**Hand-over after the visit to the hospital group**

They are replacing oil-filled transformers in basement substations, where the fire officer no longer allows oil. They want a three-phase cast resin dry-type transformer, open, for a locked indoor room with air up to 40 °C. Call-offs are about 300 a year.

**Electrical**
- 500 kVA continuous with nothing running but the transformer itself; 630 kVA for evening peaks of a few hours.
- 10 kV to 400 V, 50 Hz, Dyn11. The ratio is trimmed by ±2 x 2.5%, normally once, with the unit dead.
- Impedance 6%, within the standard's tenth. It must survive a 400 V short circuit for 2 s.
- Class F, 100 K rise. Tests: 28 kV AC and 75 kV impulse, with 120 mm from bare 10 kV metal to earthed steel.
- Losses: at most 1,000 W at no load and 5,300 W at full load.
- Overheating must raise an alarm, then trip their breaker.

**Room and handling**
- The bay takes 1,520 long, 1,050 wide and 950 high (mm). The floor is rated for 1,750 kg.
- Lifting is by crane: plumb from a spreader, where two points may take everything, or on four balanced legs up to 30° from plumb. Shackle pins are 28 mm.

**What it meets**
- M16 floor anchors, already set on 900 x 800, with the 900 across the bay.
- Four 400 V bars (three phases and neutral), 80 wide, each with four 13.5 holes on a 40 square, 20 from the end. Flexible links take up the phase spacing.
- 10 kV cables with M12 lugs, which may tug with 200 N. Their station standard wants every 10 kV insulator to stand 2 kN across its head.
- An earth cable with an M12 lug.

**Money**
Factory cost at most €11,000. They will not pay for switching gear that they use once.

## Design

**What the numbers ask for**

500 kVA at 400 V is 722 A a phase. On the 10 kV side it is 28.9 A in the line and 16.7 A in a delta winding. A short circuit behind 6% draws 722 / 0.06 = 12 kA. The mechanical cases are a lift of about 1.55 t that may hang on two points, and coils that must stay clamped through that fault.

**Three coils in a 1,520 bay**

The coils stand in a row along the bay. I start from 18 LV turns, so 231 / 18 = 12.8 V a turn. A net core section of 362 cm² then runs at 12.8 / (4.44 x 50 x 0.0362) = 1.6 T. A quieter 1.3 T needs 23% more section. The core weighs about 920 kg (3.32 m of path x 0.0362 m² x 7,650 kg/m³), so that adds some 210 kg and takes my 1,550 kg estimate past the floor's 1,750.

A round limb is the usual shape and needs the shortest turn. For this section it would be about 230 across, and with 120 of coil and gaps on each side the casting measures 470. I make the limb oblong instead, 140 wide and 292 deep in five steps. The casting is then 380 wide, and the limbs stand at 410 with 30 of air between castings. Round coils would lengthen the whole unit by 270, to about 1,650. The price is an HV turn of 1.40 m instead of 1.33, and straight sides that a fault presses inward. Glass-epoxy wedges between limb and LV former back those sides up.

Aluminium windings would help the cost, but for equal loss they need 1.6 times the section. That adds about 29 to each coil's build and 174 to the row, so the unit would be about 1,550 long. Copper it is.

**Windings and insulation**

The LV winding is foil of 355 x 1.1, at 1.85 A/mm², in three packets with two 6 mm air ducts. The HV winding is enamelled strip of 6.3 x 1.4. Wound the full height, a layer would hold some 45 turns, with over 1,100 V between neighbouring layers. Four sections with ten turns a layer bring that down to 2 x 10 x 12.8 = 256 V, which thin glass cloth holds. Vacuum casting buries the sections under 4 mm of resin inside, 5 outside and 32.5 at the ends, with glass mesh inside and outside against cracking.

The ratio is set once, so the cost aim rules out a tap switch. Each casting has six brass taps in a zigzag and one bolted copper link. The link spans 49.4 while taps in one row lie 45 apart, so it fits neighbouring steps only. It gives 820, 800, 780, 760 or 740 turns.

Between LV and HV coil lie 25 mm, split by a 2 mm film barrier. That is tight for 75 kV. Going to 35 would still fit the bay, but would lift the impedance by about a fifth, far out of tolerance. I draw 25 but leave it open: if the impulse test breaks it down, the gap must widen, with taller coils to win back the impedance.

HV posts standing on top of the frame would reach 900 and leave 50 for tab, bolt, lug and cable. I turn them sideways out of the upper clamp, 120 long, which is also the clearance asked for.

**Clamping and lifting**

Four sawn tubes of 100 x 50 x 5 in S355 grip the yokes. Twelve M12 screws under the upper pair press the coils down with 3 kN each, through moulded epoxy blocks and silicone pads. Rods at the ends could tie upper and lower clamps together, but over 1,220 mm the 18 kN on each tube would bow it by about 1.2 mm and slacken the middle coil. So a 60 x 6 tie plate runs down both faces of every limb. It carries 6 kN from the screws and, with the weight doubled for a jerk and hung on two lugs, another 15 kN. Beside its 25 mm eye that gives 21,000 / (35 x 6) = 100 MPa. Each eye hangs on a turned C45 pin pressed into the clamp, so no bolt has to hold by friction.

Steel studs draw each pair of clamps together at the ends. In the windows, steel would close a turn round the centre limb, with 12.8 V driving it. Those studs, their nuts and the ears that hold them are glass-epoxy. They pull beside the yoke and tend to roll the clamps, so they get only 5 N m until the pressure screws push back.

Two folded channels carry everything to the anchors. One strap earths the core to the LV clamp. From there tie plates, lower clamps and feet lead to a brass M12 stud on a base beam.

**Evening peaks**

At 630 kVA the heat is about 4.8 x 1.26² + 0.9 = 8.5 kW. Small axial fans would need at least one motor a coil on each side. Two bought cross-flow fans, with impellers 1,190 long, lie under the row's edges and serve all three coils with one motor each. Together they move 0.5 m³/s, which that heat warms by some 15 K. A bought controller reads one Pt100 probe in each LV coil, starts the fans, and gives the alarm and trip contacts.

**Making 300 a year**

At this volume the frame earns no tooling: sawn and drilled tube, laser-cut and folded plate, flat bar. That serves the cost aim most. Core sheets are sheared at 45° and step-lapped. Copper bars are cut, bent, drilled and tinned. Blocks and posts repeat often enough for epoxy moulds, and the 7,200 pads for a cutting die. Fans, controller, probes, sleeves, insulating studs and fasteners are bought.

Lower yoke and limbs go onto the base, then the lower clamps with their tie plates. Blocks and pads follow, then for each limb the HV coil, barrier, LV coil and wedges. Upper blocks come next, then the upper yoke, laced in by books of 2 mm, some seven sheets at a time, and the upper clamps. Studs and pressure screws are set in turn. Probes, bars, HV links, fans and controller finish it.

**Against the brief**

- **Size:** met. About 1,380 long over the cable loop, 950 wide, 847 high, in a bay of 1,520 x 1,050 x 950.
- **Mass:** met by estimate, 1,550 kg of 1,750.
- **Ratio:** met. 780 / 18 = 43.3, with steps of 20 / 780 = 2.6%. The links make Dyn11.
- **500 kVA at 100 K:** to be tested. I estimate 92 K. The HV section spacers may reach 138 °C, more than the 130 °C that G10 laminate is usually rated for. So they are to be sawn from G11, a class F grade, for which the program's G10 stands.
- **630 kVA:** to be tested.
- **Load loss:** to be tested. At 120 °C the windings give 3 x (16.7² x 3.0 Ω + 722² x 1.10 mΩ) = 4.2 kW. I allow 0.6 kW more for eddy losses and joints, so 4.8 kW in all.
- **No-load loss:** to be tested, about 900 W if the steel, whose grade is still to be named, loses 0.98 W/kg as built.
- **Impedance:** probably missed. 6.5% needs both windings 355 high, but the HV winding is 320. With their mean the leakage sum gives about 6.9%, and the upper limit is 6.6. The coils must grow taller before release, then be tested.
- **Short circuit:** to be tested for force. Heating is mild, about 13 K in 2 s at 31 A/mm².
- **28 kV AC and 75 kV impulse:** to be tested. The main gap is the weak spot: at full impulse its air may give way, leaving resin, barrier and wrap to hold 11 kV/mm, which samples must prove beforehand.
- **Clearance:** not shown. The posts give 120 as drawn, with nothing to spare for tolerances, so they must grow by those.
- **Lift:** to be proved by a test lift. The lugs' roots see about 92 MPa on slanted legs with the weight doubled, but the clamp walls an estimated 135 and the pin bores 275. An unbalanced four-leg sling is not allowed. The 35 mm eyes take the 28 mm shackle pins.
- **200 N on an HV tab:** met. 200 x 65 / 167 mm³ = 78 MPa at the bend over the post, in the worst direction, and about 110 across the bolt hole. Half-hard copper yields near 200.
- **2 kN on a post:** to be tested. It pulls 11 kN on a stud in a 5 mm wall, whose bending must be worked out first.
- **Anchors, bars, lugs, earth:** met. The beams have 18 mm holes on 900 x 800, all four bars the 13.5 holes on a 40 square, the HV tabs 13 mm holes, and the earth stud is M12.
- **Alarm and trip:** provided; settings to be tested.
- **Cost:** not costed. That must be done against the €11,000 before any offer. Bolted taps, stock tube and folded plate serve it.

design.py (build123d, millimetres) builds the pieces and their assembly, and ends with product, the parts list, where each made piece names the folder of its shop programs. Its other words: bodies: what moves as one, the first standing still; joins: how the copies of a body hold; joints: a tree, each at 0 in the pose drawn; order: each copy with the way it comes from, and how far; show: about six seconds of the product at work; yearly: how many are made in a year; spec: the ratings, loads, sizes and flows of such a product; drives: what moves each axis; tools: tool points with their payload; harnesses: wires and cables with their ends, holds and runs, cut to length. Part 1 of 4:

FILE: design.py
"""Three-phase cast resin dry-type transformer: 500 kVA, 10 kV +-2 x 2.5% to 400 V, Dyn11, 6%, AN/AF.

The coils stand in a row along y, phase A at -y. The HV side is +x, the LV side -x.
"""

import math
from collections import defaultdict
from functools import cache

from build123d import *


# ---- Windings: each phase has 231 V on 18 turns of foil, and 10 kV on 780 turns of enamelled strip
LV_VOLTS, LV_AMPS, HV_AMPS, HERTZ = 231, 722, 16.7, 50  # the coils' sizes give an impedance of 6.5%, within a tenth of the rated one
LV_TURNS, FOIL_T = 18, 1.1
# Each half of the HV winding is an end section and a tapped one. They are wound back to back, in opposite senses, from the bore outward:
# a crossover joins their starts, and their finishes are a terminal and a tap. Further taps are loops at the ends of layers.
# Taps 1, 3, 5 leave out 0, 20, 40 turns of the upper half, and taps 2, 4, 6 as many of the lower:
# a link on 1-2, 2-3, 3-4, 4-5 or 5-6 gives 820, 800, 780, 760 or 740 turns.
STRIP_W, STRIP_T = 6.3, 1.4  # 1.9 A/mm2; the middle coil rises 92 K without the fans, of 100 K for class F
# With 0.1 of enamel, 20 layers on 0.3 of glass cloth build 35.7, and 21 layers on 0.2 build 35.5; 256 V lie between two layers.
LAYER_TURNS, END_LAYERS, TAP_LAYERS = 10, 20, (21, 19, 17)

# ---- Core: 362 cm2 net, 1.6 T at 12.8 V a turn
PITCH = 410
LIMBS_Y = (-PITCH, 0, PITCH)
PACKETS = ((172, 140), (216, 130), (240, 120), (264, 100), (292, 80))  # stack up to this step, width of its sheets
STACK, CORE_W = PACKETS[-1][0], PACKETS[0][1]
LOWER_YOKE_Z, UPPER_YOKE_Z = 125, 730  # centre lines
LIMB_L = UPPER_YOKE_Z - LOWER_YOKE_Z
LAMINATION, STEP_LAPS = 0.27, (-6, 0, 6)  # book after book is slid along by these, so that each bridges the mitres of the next
BOOK = 2
SHEET_T, SHEET_L = 2, 906  # glass-epoxy between yoke and clamp
SPACER_W, SPACER_R, SPACER_PITCH, SPACER_COUNT, END_SPACER_Y = 10, 2, 58, 6, 446
BAND_T, BAND_W, BAND_PITCH = 0.5, 40, 140
WEDGE_W, WEDGE_X, WEDGE_ANGLE = 20, 50, 45  # in line with duct sticks
TIE_T, TIE_W, TIE_L, TIE_BEVEL = 6, 60, 690, 45  # flat bar; its bevelled top leads in the LV former, which passes with 6.5 or more a side
TIE_X = STACK / 2 + SHEET_T
LIMB_STRIP_ZS = (180, 593)  # between limb and tie plate
TAPE_T, TAPE_ZS = 1, (595, 678)  # round the tie plate, which the bare start lead passes at 10
# Each end of a tie plate hangs on the head of a pin, which is pressed through a welded pad and the clamp's wall. A plate bears 6 kN from
# the pressure screws, which take up the play the way that a lift pulls, and 21 kN at twice the weight on two lugs:
# then 100 MPa beside its eye, 55 MPa of shear in the pin, and 275 MPa of bearing in pad and wall.
TIE_PAD_W, TIE_PAD_H, TIE_PAD_T = 50, 80, 6  # plate and pad are as thick as the spacers
TIE_EYE, TIE_PLAY, PIN_HEAD_H, PIN_EDGE = 25, 0.1, 5.5, 1  # the yoke sheet shuts the head in
PIN_HOLE, PIN_MOUTH, PIN_GRIP, PIN_L, PIN_LEAD = 22, 23, 0.03, 13, (0.5, 2)  # reamed after welding
TIE_SCREW, TIE_SCREW_L, TIE_SCREW_Y, TIE_SCREW_DZ = 6, 20, 15, 30  # at 9 N m they keep the plate on its pin and earth it, zinc on bare steel

# ---- Frame
BASE_L, BASE_W, BASE_H, BASE_Y = 950, 120, 50, 400
PLATE_T, PLATE_R = 5, 5  # base beams, feet and brackets; inner bend radius
FLOOR_HOLE, FLOOR_HOLE_X = 18, 450  # M16 floor anchors on 900 x 800
# The core is earthed by its strap alone, and on through welds and bolted bare faces: upper clamps, six tie plates, lower clamps, feet, base beam.
EARTH_X, EARTH_Z = -450, 22  # M12 earth stud; its head is brazed to the beam
TAG_X, TAG_D, TAG_T = -423, 25, 1  # the disc that marks it
FOOT_X0, FOOT_L, FOOT_W, FOOT_H = 155, 105, 100, 30
FOOT_BOLT_X, FOOT_BOLT_Y = 237, 22
CORE_PAD_W = 100
TUBE_W, TUBE_H, TUBE_T, TUBE_R, TUBE_L = 50, 100, 5, 7.5, 1270
CLAMP_X, UPPER_CLAMP_Z = 185, 730
LOWER_CLAMP_Z = BASE_H + FOOT_H + TUBE_H / 2
CLAMP_IN, CLAMP_OUT = CLAMP_X - TUBE_W / 2, CLAMP_X + TUBE_W / 2
CLAMP_TOP, CLAMP_UNDER = UPPER_CLAMP_Z + TUBE_H / 2, UPPER_CLAMP_Z - TUBE_H / 2
TIE_Z, TIE_SCREW_ZS = (LOWER_CLAMP_Z + UPPER_CLAMP_Z) / 2, (LOWER_CLAMP_Z + TIE_SCREW_DZ, UPPER_CLAMP_Z - TIE_SCREW_DZ)
# Each pair of clamps is drawn together in both windows and at both ends. The yoke then bears 0.2 MPa on the mean, 0.1 at the centre limb,
# and no spacer lifts. The window studs pull beside the yoke: they roll the clamps one way, and the pressure screws the other.
# So the end studs are tightened first and the window studs to 5 N m only; all get their full torque once the pressure screws are set.
WINDOW_STUD_D, WINDOW_STUD_L = 16, 520  # glass-epoxy, so that they make no turn round the yoke; 5 kN each at 16 N m
WINDOW_YS, WINDOW_DZS = (-PITCH / 2, PITCH / 2), {LOWER_CLAMP_Z: 76, UPPER_CLAMP_Z: -81}  # 3 clear of the yokes
WINDOW_NUT_H = 20
# Ears, washers and nuts are glass-epoxy too, so that no metal reaches from the clamps toward the notches between the coils.
EAR_T, EAR_W, EAR_SPAN, EAR_END = 20, 50, 85, 20  # it rests on the clamp's corner with 60 MPa of bending, and pulls 4.1 kN on its own stud
EAR_STUD_L, EAR_HOLE, EAR_WELL, EAR_WELL_H = 20, 12, 28, 12  # M10, welded on; its nut lies sunk, at 12 N m with thread locker
STUD_D, STUD_L, STUD_THREAD, STUD_LEAD = 10, 375, 65, 1  # 1.5 kN each at 3 N m; after the last pass all these nuts get wicking thread locker
STUDS_AT = [(s * y, dz) for s in (-1, 1) for y, dz in ((517, 30), (530, -30))]  # along the clamp, above its middle
STUDS_Y = (STUDS_AT[-1][0] + STUDS_AT[-2][0]) / 2
STUD_PLATE_W, STUD_PLATE_H, STUD_PLATE_T, STUD_PLATE_CORNER = 50, 84, 6, 3  # under the nuts, so that they don't dent the tube
SPANNER_HOLE, SOCKET_HOLE = 25, 20  # let deep sockets reach the nuts and the tie screws inside the tubes
SPARE_HOLE, SPARE_YS = 10, (155, 555, 610)  # for enclosure stays and cable supports
CABLE_HOLE, CABLE_HOLE_Y, STAY_HOLE, STAY_HOLE_Y = 20, 575, 14, 620
LASH_HOLE, LASH_YS, LASH_OFFSETS = 6, (-605, 605), (6, -30)  # a cable tie passes bottom and outer wall, within reach of the open ends
END_LASH_Y = -600  # here the supply lead is tied to the HV clamp's inner wall, and up under the LV clamp, away from the HV coil
# Slings up to 30 degrees from plumb must pull on all four lugs (135 MPa in the tube); plumb from a spreader, two may carry all (125 MPa).
LUG_X, LUG_Y, LUG_T, LUG_W, LUG_H, LUG_CORNER, LUG_EYE, LUG_EYE_Z = 176, 345, 12, 70, 67, 11, 35, 35

# ---- Coils: oblong, with two half circles whose centres lie ARC_X to each side of the limb
ARC_X, COIL_Z0, COIL_H = 87, 230, 385
COIL_Z1, COIL_ZM = COIL_Z0 + COIL_H, COIL_Z0 + COIL_H / 2
FORMER_T, FORMER_OVER = 2, 15
LV_R0, LV_PACKET, DUCT, WRAP_T = 83, 8, 6, 1  # three packets of six turns
DUCT_RS = (LV_R0 + LV_PACKET + DUCT / 2, LV_R0 + 2 * LV_PACKET + 1.5 * DUCT)
LV_R1 = LV_R0 + 3 * LV_PACKET + 2 * DUCT
SEAL_H = 15
FOIL_H = COIL_H - 2 * SEAL_H
LEAD_BUILD, LEAD_CORNER, LEAD_FLANK = 23, 4, 54  # between the leads the turns lie flat, without ducts
DUCT_END, STICK_W, STICK_PITCH, STRAIGHT_STICKS, STICK_ANGLE = 135, 5, 33, 6, 20
# The main gap is 25. The line terminals are the windings' outer layers, so the layer at the bore takes about 3/4 of the 75 kV impulse:
# 26 kV across the inner duct, which holds 33 when cold. At the full 75 kV that air gives way, and resin, barrier and wrap bear 11 kV/mm.
BARRIER_R, BARRIER_T, BARRIER_PLAY, BARRIER_SHORT = 132, 2, 0.3, 2  # short, so that the blocks press the coils only
BARRIER_SKIRT, BARRIER_NOTCH = 15, 52  # it hangs on below the coils, between the blocks
BARRIER_TONGUE_W, BARRIER_TONGUE_H = 136, 25  # and stands up between the LV phase bar and the HV coil
HV_R0, HV_R1, HV_EDGE = 145, 190, 2  # 30 of air between the phases: 2.3 kV/mm at the 75 kV impulse
WINDING_R0, WINDING_R1 = 149, 185
SECTION_H, SECTION_GAP = 71, 12  # 32.5 of resin lie over the winding's ends
SECTION_PITCH = SECTION_H + SECTION_GAP
# The meshes are open glass grids that the resin fills. The inner one lies on the mould's mandrel and fills the wall, so it centres the winding.
OUTER_MESH_T, MESH_H, MESH_WINDOW = 3, 365, (110, 340)
REST_L, REST_W, REST_ANGLE = 30, 12, 45  # glass-epoxy feet and spacers carry the sections on the mould's floor, with 0.4 MPa
WINDING_FOOT_H = (COIL_H - 4 * SECTION_H - 3 * SECTION_GAP) / 2
FACE_X, FACE_W, FACE_ROOT_W, FACE_ROOT_X, FACE_R = 300, 88, 116, 255, 6  # the raised terminal face
BOSS_H, BOSS_WALL, BOSS_DRAFT = 7, 6, 2
INSERT_PROUD = 1  # links and leads bear on the brass, not on the resin
BOSS_X = FACE_X + BOSS_H + INSERT_PROUD
TERMINAL_DZS = {1: 155, -1: -100}  # of the upper and the lower half: bare metal stays over 120 from clamps and fan
TOP_TERMINAL_Z, BOTTOM_TERMINAL_Z = (COIL_ZM + dz for dz in TERMINAL_DZS.values())
TAP_Y, TAP_DZ, TAP_PITCH = 22, 25, 45  # the link spans 49.4, so it fits no two taps of one row
TAPS = [(TAP_Y * (-1) ** k, TAP_DZ + (2.5 - k) * TAP_PITCH / 2) for k in range(6)]  # 1 to 6 zigzag down the face
COIL_INSERT_L, POST_INSERT_L = 30, 20
INSERTS = {10: (18, 20.5, 25), 8: (16, 18, 22)}  # thread: outside, tapped depth, drilled depth
INSERT_GROOVE = (4, 1, 10)  # width, depth, distance from the face
INSERT_EDGE, INSERT_BACK_R = 0.5, 1.5  # the buried end is rounded against partial discharge
INSERT_BACK_X = BOSS_X - COIL_INSERT_L
TAP_OUTLET_YS = (-7, -42, 42, -22, 22, 9)  # where taps 1 to 6 come out of the middle gap; no two cross
START_YS, START_LAP = (-20, -42), 5  # where an end section's start comes out, and a tapped one's
CROSSOVER = (1.5, 27, 6)
LABEL_SIDE, LABEL_CORNER, LABEL_Z, LABEL_T = 80, 3, 483, 0.3

# ---- Coil blocks: on the diagonals; their earthed screws stand over the gap between LV and HV coil
BLOCK_X = 180
BLOCK_DY = BLOCK_X - ARC_X
BLOCK_R = math.hypot(BLOCK_DY, BLOCK_DY)
BLOCK_R0, BLOCK_R1, BLOCK_W, BLOCK_CORNER, BLOCK_DRAFT, PAD_T = 85, 186, 48, 3, 1, 3
LOWER_BLOCK_H = COIL_Z0 - PAD_T - LOWER_CLAMP_Z - TUBE_H / 2
UPPER_BLOCK_H, UPPER_BLOCK_NOSE, UPPER_BLOCK_TOP, UPPER_BLOCK_BLEND = 26, 12, 60, 2
TOOTH_W, TOOTH_H, TOOTH_PLAY, TOOTH_DRAFT, GROOVE_DEPTH = 30, 16, 1, 3, 16
PEG_D, PEG_HOLE = 12, 12.5
# The steel disc lies sunk in a boss, 66 from the HV copper; the way over the resin is 50 to the casting, whose end is 32.5 thick.
DISC_D, DISC_H, DISC_EDGE, DISC_PLAY = 24, 5, 1, 1
SEAT_D, SEAT_H, SEAT_DEPTH = 40, 8.5, 4
DISC_Z = COIL_Z1 + PAD_T + UPPER_BLOCK_H + SEAT_H - SEAT_DEPTH

# ---- LV bars
BAR_W, BAR_T, BAR_R, BAR_TOP, BAR_SLOPE = 80, 6, 8, 845, 12
BAR_EDGE = 1  # drawn copper bar has round edges
PAD_HOLE, PAD_PITCH, PAD_END = 13.5, 40, 20  # bar end 80
STAR_HOLE = 12  # for M10, with room for where the leads come to stand; 20 kN press the copper with 55 MPa
PAD_Z = BAR_TOP - PAD_END - PAD_PITCH / 2
LV_POST_L, LV_POST_D, LV_POST_ROOT = 50, 42, 30
LV_SHEDS, SHED_FLANK = (4, 7, 12, 2), 20  # number, height of the first, pitch, radius of their edges; slope of their faces
PHASE_POST_Z, NEUTRAL_POST_Y, NEUTRAL_POST_Z = 749, 200, 815
NEUTRAL_X = -256  # middle of the neutral bar
START_X = NEUTRAL_X - BAR_T
PHASE_X = START_X - BAR_T - LV_POST_L
START_FOIL_X = -(ARC_X + LV_R0 - BAR_T / 2)
PHASE_FOIL_X = START_FOIL_X - BAR_T - LEAD_BUILD
START_KNEE_Z, PHASE_KNEE_Z = 660, 649  # the phase bar crosses 36 over the HV casting: 1.7 kV/mm at the 75 kV impulse
NEUTRAL_PAD_Y = -90
NEUTRAL_SLEEVES = ((-365, -135), (45, 365))
BRACKET_W, BRACKET_H, BRACKET_CORNER = 40, 60, 8
SLEEVE_T, SLEEVE_BACK, SLEEVE_TOP = 1, 12, BAR_TOP - BAR_W - 2  # the sleeves stop short of the laps

# ---- HV connections
HV_POST_L, HV_POST_D, HV_POST_ROOT, HV_POST_Z = 120, 48, 36, 740
HV_SHEDS = (7, 22, 11.5, 1.2)
POST_STUD_L, POST_STUD_FLANGE = 16, (11, 1)  # welded on, so that a post unscrews from outside
# 2 kN across the post's head tips it about its rim and pulls 11 kN on the insert, whose shoulder then presses with 60 MPa.
ANCHOR_L, ANCHOR_HEAD, ANCHOR_NECK, ANCHOR_NECK_L, ANCHOR_R = 40, 22, 16, 10, 3
ANCHOR_MOUTH = 1.75  # this countersink clears the stud's flange
LEAD_W, LEAD_T, LEAD_R = 40, 5, 6  # 200 N on the tab's tip: 75 MPa
LINK_T, LINK_R, LINK_EDGE = 6, 8, 2.5  # drawn bar with round edges; 200 N on the middle of the long link: 125 MPa
HV_SLEEVE_T = 2.5
LINK_HOLE = 12  # for M10, with room for where the coils come to stand
TAB_Z, TAB_X, TAB_L, TAB_ANGLE, TAB_HOLE, TAB_END = 759, 368, 38, 45, 13, 16  # for a cable lug M12
LEAD_END, LEAD_KNEE_ZS, LEAD_SLEEVE_ZS, TAB_SLEEVE_X = 15, (605, 663), (598, 714), 364
LINK_W, LINK_END, LINK_FLAT, LINK_BARE = 25, 14, 36, (28, 18)  # bare so far from the top and the bottom bolt
SHORT_LINK_RISE, LONG_LINK_RISE = 20, 100  # 69 of air and two sleeves lie between links that cross
CAP_D, CAP_TIP, CAP_EDGE, CAP_TOP = 19, 11, 3, 330
CAP_GRIP = 0.6  # a cap is stretched by so much over its bolt's flats
TAP_LINK_W, TAP_LINK_T, PLUG_THREAD = 22, 3, 16
STRAP_W, STRAP_T, STRAP_R, STRAP_Y, STRAP_TOP, STRAP_END_Z = 20, 0.5, 1, -165, 792, 755
STRAP_X, STRAP_FLAT, STRAP_KNEE_X = -(PACKETS[2][0] + STRAP_T) / 2, 14, -150
RATING_PLATE, RATING_CORNER, RATING_Y, RATING_SCREWS = (110, 70, 1), 4, -295, 94

# ---- Fans, conduits, controller
FAN_X, FAN_Z, FAN_L = 290, LOWER_CLAMP_Z, 1208
FAN_IN, FAN_OUT, FAN_H, FAN_FLANGE, FAN_SHEET = 55, 70, 100, 17, 2  # end plates, from the impeller's axis
FAN_TONGUE, FAN_TONGUE_DROP, FAN_LIP, FAN_LIP_DROP = 27, 14, 50, 20
FAN_RIB, FAN_RIB_XS = (2, 1), (34, 42)  # two ribs run along the outlet's lip
FAN_NUT_D, FAN_NUT_H = 11, 4  # press nuts M6 in its feet take the bolts from below
FAN_BEARING_D, FAN_BEARING_L, FAN_JOURNAL_L, FAN_PLAY = 38, 14, 10, 0.1
IMPELLER_D, IMPELLER_L, BLADES, DISCS, FAN_SHAFT = 80, 1190, 24, 9, 8
IMPELLER_GAP = (FAN_L - IMPELLER_L) / 2
BLADE_RS, BLADE_LEAD, BLADE_CAMBERS = (29, 39), 4, (1.5, 0.5)  # curved forward
IMPELLER_HUB_D, IMPELLER_HUB_L, IMPELLER_SEAT_L = 20, 18, 15
MOTOR_D, MOTOR_L, MOTOR_EDGE, MOTOR_BORE_L = 85, 41, 7, 37
MOTOR_HUB, MOTOR_HUB_H, MOTOR_HUB_EDGE, MOTOR_DISH, MOTOR_DISH_H = 30, 4, 2, 44, 2
FAN_SCREW_GRID = (76, 72)  # four screw heads on each end plate
MOTOR_LEAD_D, MOTOR_LEAD_YS, MOTOR_LEAD_R = 2.5, (12, 17, 22), 8
MOTOR_LEAD_LINE = [(50, 39), (42, 39), (28, 48), (18, 32)]  # from the terminal block over to the motor's shoulder
GRILLE_W, GRILLE_WIRE = 82.5, 1.5
OUTLET_MESH = (6, 10)  # bays across, pitch along
INLET_MESH = (9, 100)
FAN_TERMINAL, FAN_TERMINAL_CORNER, FAN_TERMINAL_AT = (24, 24, 20), 2, (62, 34)
SCREW_WELL_D, SCREW_WELL_H, SCREW_WELL_PITCH = 5, 4, (10, 8)
CAPACITOR, CAPACITOR_L, CAPACITOR_AT = (17, 37, 3), 26, (62, -20)
ARM_T, ARM_W, ARM_Y, ARM_BOLT_Y, FAN_SCREW_XS = 6, 40, 613, 620, (FAN_X - 48, FAN_X + 60)
ARM_LASH_X, ARM_LASH_Y = 312, 624  # the fan cables are tied on under the motors
RISER_X, RISER_Y, RISER_D, RISER_WALL, RISER_ZS = -223, -625, 20, 1.9, (184, 754)
CONDUIT_D, CONDUIT_WALL, TAIL_ZS = 16, 1.5, (50, 214)
CLIP_H, CLIP_WALL, CLIP_BARB = 16, 2, 0.75
CROSS_L, CROSS_Y, P_CLIP_X, P_CLIP_W, P_CLIP_T, P_CLIP_REACH = 352, -622, 168, 12, 1.4, 16
CONTROLLER, CONTROLLER_EDGE, CONTROLLER_X, CONTROLLER_TAPPED = (205, 80, 96), 5, -85, 10
FUSE_COVER, FUSE_COVER_H, FUSE_COVER_DRAFT, FUSE_COVER_AT = (114, 58), 12, 10, (34, 50)
SOUNDER_RS, SOUNDER_H, SOUNDER_EDGE, SOUNDER_X = (16, 12), 44, 6, -75
DISPLAY, DISPLAY_Z, PANEL_RECESS = (130, 36, 3), 14, 1.5
KEYS, KEY_D, KEY_PITCH, KEY_Z = 4, 14, 32, -26
HOLDER_T, HOLDER_R, HOLDER_H, HOLDER_BOLT_YS, HOLDER_SCREW_XS = 5, 8, 80, (570, 610), (-120, 0)  # 200 N on its free end: 195 MPa
HOLDER_END, HOLDER_CORNER, RAIL_X, RAIL_H = 15, 4, 135, 30  # the bracket runs on as a rail for the cables
CONTROLLER_Y = TUBE_L / 2 + HOLDER_T  # its back
GROMMET_WALL, GROMMET_LIP = 2.5, 1
PROBE_X, PROBE_D, PROBE_L, PROBE_HEAD_D, PROBE_HEAD, PROBE_HOLE = ARC_X + DUCT_RS[1], 5, 50, 10, 10, 16  # short enough to come out under the clamp
PROBE_HOLE_X = 192
RING_HOLE, RING_D, RING_T, RING_NECK, RING_REACH = 8.4, 11.6, 0.75, 2.8, 21  # crimp ring terminal M8
RING_BARREL_D, RING_BARREL_L, RING_SLEEVE_D, RING_SLEEVE_L = 3.3, 5, 4.8, 10
# Until it is connected, the supply lead hangs on the riser. Its cores: colour, colour of the sleeve, where the wire enters, the way to the ring
SUPPLY_CORES = {"L": ("brown", "Red", (-252, -622, 502), (-3, -1, -4)),
                "N": ("blue", "Blue", (-262, -616, 519), (-5, 1, -2)),
                "PE": ("green-yellow", "Red", (-239, -629, 492), (-1, 0, -6))}

# ---- Fasteners
HEXAGON = {4: (7, 2.8, 3.2), 6: (10, 4, 5.2), 8: (13, 5.3, 6.8), 10: (16, 6.4, 8.4), 12: (18, 7.5, 10.8), 16: (24, 10, 14.8)}  # across flats, head, nut
WASHER = {6: (6.4, 12, 1.6), 8: (8.4, 16, 1.6), 10: (10.5, 20, 2), 12: (13, 24, 2.5), 16: (17, 30, 3)}  # bore, outside, thickness
SPRING_WASHER = {6: (6.5, 11.8, 1.6), 8: (8.5, 14.8, 2), 10: (10.7, 18.1, 2.2), 12: (12.7, 21.1, 2.5)}
HEAVY_WASHER = {6: (6.4, 17, 3), 8: (8.4, 21, 4), 10: (10.5, 25, 4)}  # DIN 7349
CONICAL_WASHER = {8: (8.4, 18, 2), 10: (10.5, 23, 2.5)}  # DIN 6796, as pressed flat from 2.6 and 3.2
SAFETY_WASHER = {6: (6.4, 10, 0.7)}  # ribbed, as pressed flat
PAN_HEAD = {3: (5.6, 2.4), 4: (8, 3.1), 5: (9.5, 3.7)}
SUNK_HEAD = {4: (8.96, 2.5, 1.8)}  # across, key, depth of the socket
CLEARANCE = {4: 4.5, 5: 5.5, 6: 6.6, 8: 9, 10: 11, 12: 13.5, 16: 17.5}
THREAD_PITCH = {4: 0.7, 5: 0.8, 6: 1, 8: 1.25, 10: 1.5, 12: 1.75, 16: 2}
WELD_NUT = {8: (14, 6.5, 10.5, 0.9), 12: (19, 10, 14.8, 1.4)}  # DIN 929: across flats, height, pilot, its height
PILOT_HOLE = {8: 11, 12: 15}
NYLON_COLLAR = {4: (6.6, 5.6, 1.8)}  # across its foot and its top, height
LOCK_NUT_H = 6
DRILL_ANGLE = 118

ON_BASE = (Align.CENTER, Align.CENTER, Align.MIN)
HANGING = (Align.CENTER, Align.CENTER, Align.MAX)
SIDES = (-1, 1)


def facing(point, way):
    """A place at the point whose z axis points that way."""
    return Plane(origin=point, z_dir=way).location


def tap_drill(d):
    return round(d - THREAD_PITCH[d], 1)


def drill_point(d):
    """The height of a twist drill's cone."""
    return d / 2 / math.tan(math.radians(DRILL_ANGLE / 2))


# ======== Core

@cache
def laminated(sheet):
    """Books stacked along x. sheet gives the corners of a book from half its width and its lap."""
    with BuildPart() as part:
        for k in range(STACK // BOOK):
            x = k * BOOK - STACK / 2
            width = max(width for stack, width in PACKETS if abs(x + BOOK / 2) < stack / 2)
            with BuildSketch(Plane.YZ.offset(x)):
                Polygon(*sheet(width / 2, STEP_LAPS[k % len(STEP_LAPS)]), align=None)
        extrude(amount=BOOK, dir=(1, 0, 0))
    return part.part


def yoke_outline(half, lap):
    """Mitred at both ends and notched for the centre limb, with the joints facing down."""
    right = [(half, -half), (PITCH - half, -half), (PITCH + half, half)]
    return [(y + lap, z) for y, z in [(0, 0), *right, *((-y, z) for y, z in reversed(right))]]


def outer_limb_outline(half, lap):
    """Mitred at both ends, with the long side at +y."""
    short, long = LIMB_L / 2 - half, LIMB_L / 2 + half
    return [(y, z - lap) for y, z in [(-half, -short), (half, -long), (half, long), (-half, short)]]


def centre_limb_outline(half, lap):
    """Pointed at both ends; the points lie off the middle by the lap."""
    top = [(y, LIMB_L / 2 - abs(y - lap)) for y in (half, lap, -half)]
    return top + [(-y, -z) for y, z in top]


def make_lower_yoke():
    return laminated(yoke_outline)


def make_upper_yoke():
    with BuildPart() as part:
        add(laminated(yoke_outline))
        with Locations((STRAP_X, STRAP_Y, STRAP_END_Z - UPPER_YOKE_Z)):
            Box(STRAP_T, STRAP_W, CORE_W, align=ON_BASE, mode=Mode.SUBTRACT)  # the sheets part round the earth strap
    return part.part


def make_outer_limb():
    return laminated(outer_limb_outline)


def make_centre_limb():
    return laminated(centre_limb_outline)


def make_yoke_sheet():
    with BuildPart() as part:
        Box(SHEET_T, SHEET_L, TUBE_H)
    return part.part


def make_yoke_spacer():
    with BuildPart() as part:
        Box(CLAMP_IN - TIE_X, SPACER_W, TUBE_H)
        fillet(part.edges().filter_by(Axis.Z), SPACER_R)
    return part.part


def make_limb_strip():
    with BuildPart() as part:
        Box(SHEET_T, TIE_W, LIMB_STRIP_ZS[1] - LIMB_STRIP_ZS[0], align=ON_BASE)
    return part.part


def make_limb_band():
    quarter = [(TIE_X + TIE_T, TIE_W / 2)] + [(stack / 2, width / 2) for stack, width in reversed(PACKETS)]
    half = quarter + [(-x, y) for x, y in reversed(quarter)]
    corners = half + [(-x, -y) for x, y in half]
    with BuildPart() as part:
        with BuildSketch():
            Polygon(*corners, align=None)
            offset(amount=BAND_T)
            Polygon(*corners, align=None, mode=Mode.SUBTRACT)
        extrude(amount=BAND_W / 2, both=True)
    return part.part


TIE_TAPS = [(s * TIE_SCREW_Y, z - TIE_Z) for z in TIE_SCREW_ZS for s in SIDES]
TIE_EYES = [(0, z - TIE_Z) for z in (LOWER_CLAMP_Z, UPPER_CLAMP_Z)]
TIE_PAD_SCREWS = [(s * TIE_SCREW_Y, TIE_SCREW_DZ) for s in SIDES]


def make_tie_plate():
    slant = TIE_T / 2 * math.tan(math.radians(TIE_BEVEL))
    with BuildPart() as part:
        with BuildSketch(Plane.XZ):
            Polygon((0, -TIE_L / 2), (TIE_T, -TIE_L / 2), (TIE_T, TIE_L / 2 - slant), (0, TIE_L / 2 + slant), align=None)
        extrude(amount=TIE_W / 2, both=True)
        for d, places in ((TIE_EYE, TIE_EYES), (TIE_SCREW, TIE_TAPS)):
            with Locations(Plane.YZ), Locations(*places):
                Hole(d / 2)
    return part.part


def make_tie_pad():
    """Built as on a lower clamp; the tie plate lies on x = 0."""
    with BuildPart() as part:
        Box(TIE_PAD_T, TIE_PAD_W, TIE_PAD_H, align=(Align.MIN, Align.CENTER, Align.CENTER))
        with Locations(facing((0, 0, 0), (-1, 0, 0))):
            CounterSinkHole(PIN_HOLE / 2, PIN_MOUTH / 2, counter_sink_angle=90)
        with Locations(Plane.YZ), Locations(*TIE_PAD_SCREWS):
            Hole(CLEARANCE[TIE_SCREW] / 2)
    return part.part


def make_tie_pin():
    """Its shoulder lies on z = 0."""
    head, body, (taper, lead) = (TIE_EYE - TIE_PLAY) / 2, (PIN_HOLE + PIN_GRIP) / 2, PIN_LEAD
    with BuildPart() as part:
        with BuildSketch(Plane.XZ):
            Polygon((0, -PIN_HEAD_H), (head, -PIN_HEAD_H), (head, 0), (body, 0), (body, PIN_L - lead), (body - taper, PIN_L), (0, PIN_L), align=None)
        revolve(axis=Axis.Z)
        chamfer(part.edges().filter_by(GeomType.CIRCLE).sort_by(Axis.Z)[0], PIN_EDGE)
    return part.part


def make_tie_plate_tape():
    with BuildPart() as part:
        with BuildSketch():
            RectangleRounded(TIE_T + 2 * TAPE_T, TIE_W + 2 * TAPE_T, TAPE_T)
            Rectangle(TIE_T, TIE_W, mode=Mode.SUBTRACT)
        extrude(amount=TAPE_ZS[1] - TAPE_ZS[0])
    return part.part


def make_core_pad():
    with BuildPart() as part:
        Box(PACKETS[1][0], CORE_PAD_W, LOWER_YOKE_Z - CORE_W / 2 - BASE_H, align=ON_BASE)
    return part.part


# ======== Frame

def bent(points, thickness, radius):
    """The edge view of a strip that is bent along a centre line, with that inner radius."""
    with BuildSketch() as edge:
        with BuildLine():
            FilletPolyline(*points, radius=radius + thickness / 2)
        trace(line_width=thickness)
    return edge.sketch


def channel_line(width, height):
    """A folded channel with the back of its web on y = 0 and its flanges up."""
    side, web = (width - PLATE_T) / 2, PLATE_T / 2
    return [(-side, height), (-side, web), (side, web), (side, height)]


BASE_LINE, FOOT_LINE = channel_line(BASE_W, BASE_H), channel_line(FOOT_W, FOOT_H)
BASE_VIEW = Plane((0, 0, BASE_H), x_dir=(0, -1, 0), z_dir=(1, 0, 0))  # web up


def make_base_beam():
    with BuildPart() as part:
        extrude(BASE_VIEW * bent(BASE_LINE, PLATE_T, PLATE_R), amount=BASE_L / 2, both=True)
        with GridLocations(2 * FLOOR_HOLE_X, 0, 2, 1):
            Hole(FLOOR_HOLE / 2)
        with GridLocations(2 * FOOT_BOLT_X, 2 * FOOT_BOLT_Y, 2, 2):
            Hole(CLEARANCE[12] / 2)
        with Locations(facing((EARTH_X, -BASE_W / 2, EARTH_Z), (0, -1, 0))):
            Hole(CLEARANCE[12] / 2, PLATE_T)
    return part.part


def make_earth_tag():
    with BuildPart() as part:
        Cylinder(TAG_D / 2, TAG_T, align=ON_BASE)
    return part.part


def make_clamp_foot():
    with BuildPart() as part:
        extrude(Plane.YZ * bent(FOOT_LINE, PLATE_T, PLATE_R), amount=FOOT_L, dir=(1, 0, 0))
        with Locations(*[(FOOT_BOLT_X - FOOT_X0, s * FOOT_BOLT_Y) for s in SIDES]):
            Hole(CLEARANCE[12] / 2)
    return part.part


BLOCK_YS = [y + s * BLOCK_DY for y in LIMBS_Y for s in SIDES]


def tie_holes(dz):
    places = [(y + s * TIE_SCREW_Y, dz) for y in LIMBS_Y for s in SIDES]
    return [("pad", PIN_HOLE, [(y, 0) for y in LIMBS_Y]), ("pad", CLEARANCE[TIE_SCREW], places), ("outer", SOCKET_HOLE, places)]


# Holes in the clamps: wall ("pad": the inner one, behind a tie pad), diameter or thread, [(y, offset from the wall's middle, up or outward), ...]
CLAMP_HOLES = [("inner", CLEARANCE[STUD_D], STUDS_AT),
               ("outer", SPANNER_HOLE, STUDS_AT)]
UPPER_CLAMP_HOLES = [*CLAMP_HOLES, *tie_holes(-TIE_SCREW_DZ),
                     ("bottom", PILOT_HOLE[12], [(y, BLOCK_X - CLAMP_X) for y in BLOCK_YS])]
LOWER_CLAMP_HOLES = [*CLAMP_HOLES, *tie_holes(TIE_SCREW_DZ),
                     ("top", PEG_HOLE, [(y, BLOCK_X - CLAMP_X) for y in BLOCK_YS]),
                     ("bottom", CLEARANCE[8], [(s * ARM_BOLT_Y, 0) for s in SIDES]),
                     ("outer", CLEARANCE[4], [(-RISER_Y, 0)])]
HV_CLAMP_HOLES = [*UPPER_CLAMP_HOLES,
                  ("bottom", LASH_HOLE, [(y, LASH_OFFSETS[0]) for y in LASH_YS]),
                  ("outer", LASH_HOLE, [(y, LASH_OFFSETS[1]) for y in LASH_YS]),
                  ("bottom", LASH_HOLE, [(END_LASH_Y, -LASH_OFFSETS[0])]),
                  ("inner", LASH_HOLE, [(END_LASH_Y, LASH_OFFSETS[1])]),
                  ("outer", STAY_HOLE, [(s * STAY_HOLE_Y, 0) for s in SIDES]),
                  ("top", SPARE_HOLE, [(s * y, 0) for y in SPARE_YS for s in SIDES]),
                  ("bottom", PROBE_HOLE, [(y, PROBE_HOLE_X - CLAMP_X) for y in LIMBS_Y])]
LV_CLAMP_HOLES = [*UPPER_CLAMP_HOLES,
                  ("bottom", LASH_HOLE, [(END_LASH_Y, LASH_OFFSETS[0])]),
                  ("outer", LASH_HOLE, [(END_LASH_Y, LASH_OFFSETS[1])]),
                  ("outer", CLEARANCE[4], [(RISER_Y, 0)]),
                  ("outer", CABLE_HOLE, [(-CABLE_HOLE_Y, 0)]),
                  ("top", PILOT_HOLE[8], [(STRAP_Y, 0)]),
                  ("top", SPARE_HOLE, [(SPARE_YS[0], 0)]),
                  ("inner", CLEARANCE[6], [(y, 0) for y in HOLDER_BOLT_YS])]
HV_CLAMP_TAPS = [("outer", 4, [(RATING_Y + s * RATING_SCREWS / 2, 0) for s in SIDES])]
CLAMP_WALLS = {"Lower clamp": (1, LOWER_CLAMP_HOLES, []),  # side of the core, plain holes, tapped holes
               "HV upper clamp": (1, HV_CLAMP_HOLES, HV_CLAMP_TAPS),
               "LV upper clamp": (-1, LV_CLAMP_HOLES, [])}


def wall_holes(side, rows):
    """Each hole's diameter, its place on the tube's outside, and the way that wall looks."""
    walls = {"top": (0, 1), "bottom": (0, -1), "outer": (side, 0), "inner": (-side, 0), "pad": (-side, 0)}
    for wall, d, places in rows:
        nx, nz = walls[wall]
        for y, off in places:
            yield d, Vector(side * off, y, nz * TUBE_H / 2) if nz else Vector(nx * TUBE_W / 2, y, off), Vector(nx, 0, nz)


def clamp_tube(side, holes, taps):
    with BuildPart() as part:
        with BuildSketch(Plane.XZ):
            RectangleRounded(TUBE_W, TUBE_H, TUBE_R)
            RectangleRounded(TUBE_W - 2 * TUBE_T, TUBE_H - 2 * TUBE_T, TUBE_R - TUBE_T, mode=Mode.SUBTRACT)
        extrude(amount=TUBE_L / 2, both=True)
        for row in holes + taps:
            with Locations(*[facing(at, outward) for _, at, outward in wall_holes(side, [row])]):
                Hole(row[1] / 2, TUBE_R)
    return part.part


def make_lower_clamp():
    return clamp_tube(*CLAMP_WALLS["Lower clamp"])


def make_hv_upper_clamp():
    return clamp_tube(*CLAMP_WALLS["HV upper clamp"])


def make_lv_upper_clamp():
    return clamp_tube(*CLAMP_WALLS["LV upper clamp"])


def upright_plate(thickness, width, height, corner, hole, hole_z):
    with BuildPart() as part:
        with BuildSketch(Plane.YZ) as outline:
            Rectangle(width, height, align=(Align.CENTER, Align.MIN))
            chamfer(outline.vertices().group_by(Axis.Y)[-1], corner)
            with Locations((0, hole_z)):
                Circle(hole / 2, mode=Mode.SUBTRACT)
        extrude(amount=thickness / 2, both=True)
    return part.part


def make_lifting_lug():
    return upright_plate(LUG_T, LUG_W, LUG_H, LUG_CORNER, LUG_EYE, LUG_EYE_Z)


def make_neutral_bracket():
    return upright_plate(PLATE_T, BRACKET_W, BRACKET_H, BRACKET_CORNER, CLEARANCE[10], NEUTRAL_POST_Z - CLAMP_TOP)


def make_window_ear():
    """The window stud passes along x through the origin; the end at +z is bolted to the clamp's outer wall, on x = 0."""
    with BuildPart() as part:
        with BuildSketch(Plane.YZ), Locations((0, EAR_SPAN / 2)):
            Rectangle(EAR_W, EAR_SPAN + 2 * EAR_END)
        extrude(amount=EAR_T)
        with Locations(Plane.YZ.offset(EAR_T)):
            Hole(CLEARANCE[WINDOW_STUD_D] / 2)
            with Locations((0, EAR_SPAN)):
                CounterBoreHole(EAR_HOLE / 2, EAR_WELL / 2, EAR_WELL_H)
    return part.part


def make_clamp_stud(d=STUD_D, length=STUD_L):
    with BuildPart() as part:
        Cylinder(d / 2, length)
        chamfer(part.edges().filter_by(GeomType.CIRCLE), STUD_LEAD)
    return part.part


def make_window_stud():
    return make_clamp_stud(WINDOW_STUD_D, WINDOW_STUD_L)


def make_stud_plate():
    with BuildPart() as part:
        with BuildSketch(Plane.YZ):
            RectangleRounded(STUD_PLATE_W, STUD_PLATE_H, STUD_PLATE_CORNER)
            with Locations(*[(y - STUDS_Y, z) for y, z in STUDS_AT if y > 0]):
                Circle(CLEARANCE[STUD_D] / 2, mode=Mode.SUBTRACT)
        extrude(amount=STUD_PLATE_T / 2, both=True)
    return part.part


def make_rating_plate():
    length, height, thickness = RATING_PLATE
    with BuildPart() as part:
        with BuildSketch(Plane.YZ):
            RectangleRounded(length, height, RATING_CORNER)
            with GridLocations(RATING_SCREWS, 0, 2, 1):
                Circle(CLEARANCE[4] / 2, mode=Mode.SUBTRACT)
        extrude(amount=thickness)
    return part.part


# ======== LV coil

def oblong_ring(inner, outer):
    with BuildSketch() as ring:
        SlotCenterToCenter(2 * ARC_X, 2 * outer)
        SlotCenterToCenter(2 * ARC_X, 2 * inner, mode=Mode.SUBTRACT)
    return ring.sketch


def oblong_tube(inner, outer, height):
    with BuildPart() as part:
        extrude(oblong_ring(inner, outer), amount=height / 2, both=True)
    return part.part


def flattened(radius, flat_x):
    """The oblong with its LV end cut flat at flat_x."""
    with BuildSketch() as plan:
        SlotCenterToCenter(2 * ARC_X, 2 * radius)
        with Locations((flat_x, 0)):
            Rectangle(radius, 2 * radius, align=(Align.MAX, Align.CENTER), mode=Mode.SUBTRACT)
    return plan.sketch


def stick_places():
    straight = [(k - (STRAIGHT_STICKS - 1) / 2) * STICK_PITCH for k in range(STRAIGHT_STICKS)]
    angles = [(k + 0.5) * STICK_ANGLE for k in range(round(DUCT_END / STICK_ANGLE))]
    spokes = [Pos(x, 0) * Rot(0, 0, s * 90) for s in SIDES for x in straight]
    spokes += [Pos(ARC_X if a < 90 else -ARC_X, 0) * Rot(0, 0, s * a) for s in SIDES for a in angles if a != 90]
    return [spoke * Pos(r, 0) for r in DUCT_RS for spoke in spokes]


def foil_plan():
    """The foil passes over the start lead's edges, and parts round two ducts that stop short of the leads."""
    flank, end = math.radians(LEAD_FLANK), math.radians(DUCT_END)
    touch = (-ARC_X - LV_R0 * math.cos(flank), LV_R0 * math.sin(flank))
    corner = (-ARC_X - LV_R0, LV_R0 * math.tan(flank / 2))
    far = (-ARC_X + 2 * LV_R1 * math.cos(end), 2 * LV_R1 * math.sin(end))
    with BuildSketch() as eye:
        SlotCenterToCenter(2 * ARC_X, 2 * LV_R0)
        with Locations((touch[0], 0)):
            Rectangle(LV_R0, 2 * LV_R0, align=(Align.MAX, Align.CENTER), mode=Mode.SUBTRACT)
        Polygon(touch, corner, (corner[0], -corner[1]), (touch[0], -touch[1]), align=None)
        fillet(eye.vertices().group_by(Axis.X)[0], LEAD_CORNER)
    with BuildSketch() as ducts:
        for r in DUCT_RS:
            add(oblong_ring(r - DUCT / 2, r + DUCT / 2))
        Polygon((-ARC_X, 0), far, (far[0], -far[1]), align=None, mode=Mode.SUBTRACT)
    with BuildSketch() as plan:
        add(flattened(LV_R1, PHASE_FOIL_X + BAR_T / 2))
        add(eye.sketch, mode=Mode.SUBTRACT)
        add(ducts.sketch, mode=Mode.SUBTRACT)
    return plan.sketch


def make_lv_former():
    flat = START_FOIL_X + BAR_T / 2
    with BuildPart() as part:
        extrude(flattened(LV_R0, flat), amount=COIL_H / 2 + FORMER_OVER, both=True)
        extrude(flattened(LV_R0 - FORMER_T, flat + FORMER_T), amount=COIL_H, both=True, mode=Mode.SUBTRACT)
    return part.part


WEDGE_T = LV_R0 - FORMER_T - CORE_W / 2 - BAND_T


def make_limb_wedge():
    """Driven in between limb and former: a fault current presses the coil's straight sides inward."""
    back, slant = WEDGE_T / 2, WEDGE_T / 2 * math.tan(math.radians(WEDGE_ANGLE))
    with BuildPart() as part:
        with BuildSketch(Plane.YZ):
            Polygon((-back, slant), (back, -slant), (back, FOIL_H), (-back, FOIL_H), align=None)
        extrude(amount=WEDGE_W / 2, both=True)
    return part.part


def make_lv_winding():
    with BuildPart() as part:
        extrude(foil_plan(), amount=FOIL_H / 2, both=True)
    return part.part


def make_duct_stick():
    with BuildPart() as part:
        Box(DUCT, STICK_W, FOIL_H)
    return part.part


def make_lv_end_seal():
    with BuildPart() as part:
        extrude(foil_plan(), amount=SEAL_H / 2, both=True)
        with Locations(*stick_places()):
            Box(DUCT + 2, STICK_W, SEAL_H)  # the resin bridges the ducts over the sticks
    return part.part


def make_lv_wrap():
    return oblong_tube(LV_R1, LV_R1 + WRAP_T, COIL_H)


DIAGONALS = [Pos(s * BLOCK_X, t * BLOCK_DY) * Rot(0, 0, math.degrees(math.atan2(t, s))) for s in SIDES for t in SIDES]  # a coil's blocks


def make_barrier():
    """It stands in the lower blocks' grooves on z = 0."""
    ring = oblong_ring(BARRIER_R - BARRIER_T / 2, BARRIER_R + BARRIER_T / 2)
    with BuildPart() as part:
        extrude(Pos(0, 0, -BARRIER_SKIRT) * ring, amount=BARRIER_SKIRT + COIL_H - BARRIER_SHORT)
        with BuildSketch():
            add(ring)
            with Locations((-ARC_X - BARRIER_R, 0)):
                Rectangle(BARRIER_R, BARRIER_TONGUE_W, mode=Mode.INTERSECT)
        extrude(amount=COIL_H + BARRIER_TONGUE_H)
        with Locations(*DIAGONALS):
            Box(BARRIER_NOTCH, BARRIER_NOTCH, BARRIER_SKIRT, align=HANGING, mode=Mode.SUBTRACT)
    return part.part


# ======== LV bars: each lead is built where it stands beside the centre limb

def lv_lead_line(foil_x, knee_z, out_x):
    """Up the foil, out under the clamp on a slope, and up again."""
    rise = (foil_x - out_x) * math.tan(math.radians(BAR_SLOPE))
    return [(foil_x, COIL_Z0 + SEAL_H), (foil_x, knee_z), (out_x, knee_z + rise), (out_x, BAR_TOP)]


START_LINE = lv_lead_line(START_FOIL_X, START_KNEE_Z, START_X)
PHASE_LINE = lv_lead_line(PHASE_FOIL_X, PHASE_KNEE_Z, PHASE_X)


def bent_bar(line, width, thickness, radius, edge=BAR_EDGE):
    """Round-edged flat bar, bent along a centre line in the xz plane with that inner radius."""
    with BuildPart() as part:
        extrude(Plane.XZ * bent(line, thickness, radius), amount=width / 2, both=True)
        if edge:
            rims = [e for face in part.faces().filter_by(Axis.Y) for e in face.edges()]
            fillet([e for e in rims if not math.isclose(e.length, thickness, abs_tol=1e-4)], edge)  # the cropped ends stay square
    return part.part


def pad_holes(d, y, z):
    return [(d, y + s * PAD_PITCH / 2, z + t * PAD_PITCH / 2) for s in SIDES for t in SIDES]


# Holes in the bars: diameter, y, z
START_HOLES = [*pad_holes(CLEARANCE[10], 0, PAD_Z), (CLEARANCE[10], 0, PHASE_POST_Z)]
PHASE_HOLES = [*pad_holes(PAD_HOLE, 0, PAD_Z), (CLEARANCE[10], 0, PHASE_POST_Z)]
NEUTRAL_HOLES = [*(hole for y in LIMBS_Y for hole in pad_holes(STAR_HOLE, y, 0)),
                 *pad_holes(PAD_HOLE, NEUTRAL_PAD_Y, 0),  # the neutral terminal is a tee: a bar end 80 laps on from above
                 *((CLEARANCE[10], s * NEUTRAL_POST_Y, NEUTRAL_POST_Z - PAD_Z) for s in SIDES)]


def lv_lead(line, holes):
    with BuildPart() as part:
        add(bent_bar(line, BAR_W, BAR_T, BAR_R))
        for d, y, z in holes:
            with Locations(facing((line[-1][0], y, z), (1, 0, 0))):
                Hole(d / 2, BAR_T)
    return part.part


def make_lv_start_lead():
    return lv_lead(START_LINE, START_HOLES)


def make_lv_phase_bar():
    return lv_lead(PHASE_LINE, PHASE_HOLES)


def sleeve(line, width, thickness, radius, wall, edge=BAR_EDGE):
    """Heat-shrink tube, as shrunk onto a bent bar."""
    before, after = (Vector(a) + (Vector(a) - Vector(b)).normalized() for a, b in (line[:2], line[:-3:-1]))
    with BuildPart() as part:
        add(bent_bar(line, width + 2 * wall, thickness + 2 * wall, radius - wall, edge + wall))
        add(bent_bar([before, *line[1:-1], after], width, thickness, radius, edge), mode=Mode.SUBTRACT)
    return part.part


def lv_lead_sleeve(line, from_coil=False):
    knee, elbow = Vector(line[1]), Vector(line[2])
    start = [(knee.X, COIL_Z1), knee] if from_coil else [knee + (elbow - knee).normalized() * SLEEVE_BACK]
    with BuildPart() as part:
        add(sleeve([*start, elbow, (elbow.X, SLEEVE_TOP)], BAR_W, BAR_T, BAR_R, SLEEVE_T))
        with Locations(facing((elbow.X, 0, PHASE_POST_Z), (1, 0, 0))):
            Cylinder(LV_POST_ROOT / 2 + 1, 2 * BAR_T, mode=Mode.SUBTRACT)  # cut away under post and washer
    return part.part


def make_lv_phase_sleeve():
    return lv_lead_sleeve(PHASE_LINE, from_coil=True)


def make_lv_start_sleeve():
    return lv_lead_sleeve(START_LINE)


def make_neutral_bar():
    with BuildPart() as part:
        with BuildSketch(Plane.XZ):
            RectangleRounded(BAR_T, BAR_W, BAR_EDGE)
        extrude(amount=PITCH + BAR_W / 2, both=True)
        for d, y, z in NEUTRAL_HOLES:
            with Locations(facing((0, y, z), (1, 0, 0))):
                Hole(d / 2, BAR_T)
    return part.part


def make_neutral_sleeve(start, end):
    with BuildPart() as part:
        with BuildSketch(Plane.ZX):
            RectangleRounded(BAR_W + 2 * SLEEVE_T, BAR_T + 2 * SLEEVE_T, BAR_EDGE + SLEEVE_T)
            RectangleRounded(BAR_W, BAR_T, BAR_EDGE, mode=Mode.SUBTRACT)
        extrude(amount=(end - start) / 2, both=True)
        with Locations(facing((0, math.copysign(NEUTRAL_POST_Y, start) - (start + end) / 2, NEUTRAL_POST_Z - PAD_Z), (1, 0, 0))):
            Cylinder(LV_POST_ROOT / 2 + 1, 2 * BAR_T, mode=Mode.SUBTRACT)
    return part.part


STRAP_Z = CLAMP_TOP + WELD_NUT[8][1]
STRAP_LINE = [(-CLAMP_X - STRAP_FLAT, STRAP_Z + STRAP_T / 2), (STRAP_KNEE_X, STRAP_Z + STRAP_T / 2),
              (STRAP_X - STRAP_FLAT, STRAP_TOP), (STRAP_X, STRAP_TOP), (STRAP_X, STRAP_END_Z)]

def make_earth_strap():
    with BuildPart() as part:
        extrude(Plane.XZ * bent(STRAP_LINE, STRAP_T, STRAP_R), amount=STRAP_W / 2, both=True)
        with Locations((-CLAMP_X, 0, STRAP_Z)):
            Hole(CLEARANCE[8] / 2)
    return part.part


# ======== Inserts and post insulators

def insert_body(thread, length):
    """Knurled brass with a groove that keys into the resin; its face lies on z = 0."""
    radius, (width, depth, at) = INSERTS[thread][0] / 2, INSERT_GROOVE
    with BuildPart() as part:
        with BuildSketch(Plane.XZ) as profile:
            Rectangle(radius, length, align=(Align.MIN, Align.MAX))
            back, face = profile.vertices().group_by(Axis.X)[-1].sort_by(Axis.Y)
            chamfer(face, INSERT_EDGE)
            fillet(back, INSERT_BACK_R)
            with Locations((radius, -at)):
                Rectangle(2 * depth, width, mode=Mode.SUBTRACT)
        revolve(axis=Axis.Z)
    return part.part


def make_post_insert():
    with BuildPart() as part:
        add(insert_body(10, POST_INSERT_L))
        CounterSinkHole(10 / 2, 10 / 2 + INSERT_EDGE, counter_sink_angle=90)
    return part.part


def anchor_body():
    """The HV posts' insert: a knurled head behind a neck; its face lies on z = 0."""
    with BuildPart() as part:
        with Locations((0, 0, -ANCHOR_NECK_L)):
            Cylinder(ANCHOR_HEAD / 2, ANCHOR_L - ANCHOR_NECK_L, align=HANGING)
        fillet(part.edges().sort_by(Axis.Z)[0], ANCHOR_R)
        chamfer(part.edges().sort_by(Axis.Z)[-1], INSERT_EDGE)
        Cylinder(ANCHOR_NECK / 2, ANCHOR_NECK_L, align=HANGING)
        chamfer(part.edges().sort_by(Axis.Z)[-1], INSERT_EDGE)
    return part.part


def tapped_blind(body, thread, mouth=INSERT_EDGE):
    _, tapped, drilled = INSERTS[thread]
    core = tap_drill(thread)
    with BuildPart() as part:
        add(body)
        CounterSinkHole(thread / 2, thread / 2 + mouth, tapped, counter_sink_angle=90)
        with BuildSketch(Plane.XZ):
            Polygon((0, 0), (0, -drilled - drill_point(core)), (core / 2, -drilled), (core / 2, 0), align=None)
        revolve(axis=Axis.Z, mode=Mode.SUBTRACT)
    return part.part


def make_terminal_insert():
    return tapped_blind(insert_body(10, COIL_INSERT_L), 10)


def make_tap_insert():
    return tapped_blind(insert_body(8, COIL_INSERT_L), 8)


def make_anchor_insert():
    return tapped_blind(anchor_body(), 10, ANCHOR_MOUTH)


def post_profile(length, rim, root, sheds, collars):
    """Half the section of a post: sheds with round edges and round hollows, and at each end a neck or a collar."""
    count, first, pitch, edge = sheds
    slope = math.tan(math.radians(SHED_FLANK))
    beyond = 1 / math.sin(math.radians(SHED_FLANK)) - 1  # a sharp corner stands so many radii beyond its rounding
    crest = rim + edge * beyond
    hollow = crest - pitch / 2 / slope
    seat, more = (rim, 1) if collars else (root, 0)
    zigzag = [(hollow if k % 2 else crest, first + k * pitch / 2) for k in range(-more, 2 * count - 1 + more)]
    run_out = abs(zigzag[0][0] - seat) * slope
    with BuildSketch() as profile:
        Polygon((0, 0), (seat, 0), (seat, zigzag[0][1] - run_out), *zigzag, (seat, zigzag[-1][1] + run_out), (seat, length), (0, length), align=None)
        for r, rounding in ((seat, edge), (crest, edge), (hollow, (root - hollow) / beyond)):
            fillet([v for v in profile.vertices() if math.isclose(v.X, r) and 0 < v.Y < length], rounding)
    return profile.sketch


def post(profile, length, insert, mouth):
    """A post insulator that seats on its resin, with an M10 insert flush in each end."""
    with BuildPart() as part:
        revolve(Plane.XZ * profile, axis=Axis.Z)
        with Locations(Rot(180, 0, 0), Pos(0, 0, length)):
            add(insert, mode=Mode.SUBTRACT)
            Cylinder(mouth / 2, INSERT_EDGE, align=HANGING, mode=Mode.SUBTRACT)  # the mould shuts on the insert's chamfer
    return part.part


def make_lv_post():
    profile = post_profile(LV_POST_L, LV_POST_D / 2, LV_POST_ROOT / 2, LV_SHEDS, collars=False)
    return post(profile, LV_POST_L, insert_body(10, POST_INSERT_L), INSERTS[10][0])


def make_hv_post():
    profile = post_profile(HV_POST_L, HV_POST_D / 2, HV_POST_ROOT / 2, HV_SHEDS, collars=True)
    return post(profile, HV_POST_L, anchor_body(), ANCHOR_NECK)


# ======== HV coil: built about the middle of the coil

HALVES = {1: "Upper", -1: "Lower"}
COIL_INSERTS = [(thread, facing((BOSS_X, y, z), (1, 0, 0)))
                for thread, places in ((10, [(0, dz) for dz in TERMINAL_DZS.values()]), (8, TAPS)) for y, z in places]


def lead_out(radius, face_z, outlet, end):
    """The strip's own end, or a loop of it, in glass sleeving. It is folded out of its layer at the section's face,
    passes through the middle of the gap, and runs on clear of the turns to where it is brazed. Its folds are square."""
    y, gap_z = outlet
    with BuildSketch() as run:
        with Locations((ARC_X, y)):
            Rectangle(INSERT_BACK_X - ARC_X, STRIP_W, align=(Align.MIN, Align.CENTER))
        SlotCenterToCenter(2 * ARC_X, 2 * radius - STRIP_T, mode=Mode.SUBTRACT)
    with BuildPart() as part:
        with BuildSketch(Plane.XY.offset(face_z)):
            add(run.sketch)
            SlotCenterToCenter(2 * ARC_X, 2 * radius + STRIP_T, mode=Mode.INTERSECT)
        extrude(amount=gap_z - face_z)
        extrude(Pos(0, 0, gap_z) * run.sketch, amount=STRIP_T / 2, both=True)
        with BuildSketch(Plane.YZ.offset(INSERT_BACK_X)):
            SlotCenterPoint((Vector(outlet) + Vector(end)) / 2, end, STRIP_W)
        extrude(amount=-STRIP_T)
    return part.part


def hv_section(z, layers, leads):
    """z: its middle; leads: the layer that each leaves, its outlet (y, z) in a gap, and its end (y, z)."""
    with BuildPart() as part:
        extrude(Pos(0, 0, z) * oblong_ring(WINDING_R0, WINDING_R1), amount=SECTION_H / 2, both=True)
        for layer, outlet, end in leads:
            radius = WINDING_R0 + (WINDING_R1 - WINDING_R0) * (layer - 0.5) / layers
            add(lead_out(radius, z + math.copysign(SECTION_H / 2, outlet[1] - z), outlet, end))
    return part.part


@cache
def make_hv_section(half):
    """Its even number of layers starts and finishes at the gap to the tapped section."""
    y, gap_z = START_YS[0], half * SECTION_PITCH
    start, finish = (1, (y, gap_z), (y - START_LAP, gap_z)), (END_LAYERS, (0, gap_z), (0, TERMINAL_DZS[half]))
    return hv_section(1.5 * gap_z, END_LAYERS, [start, finish])
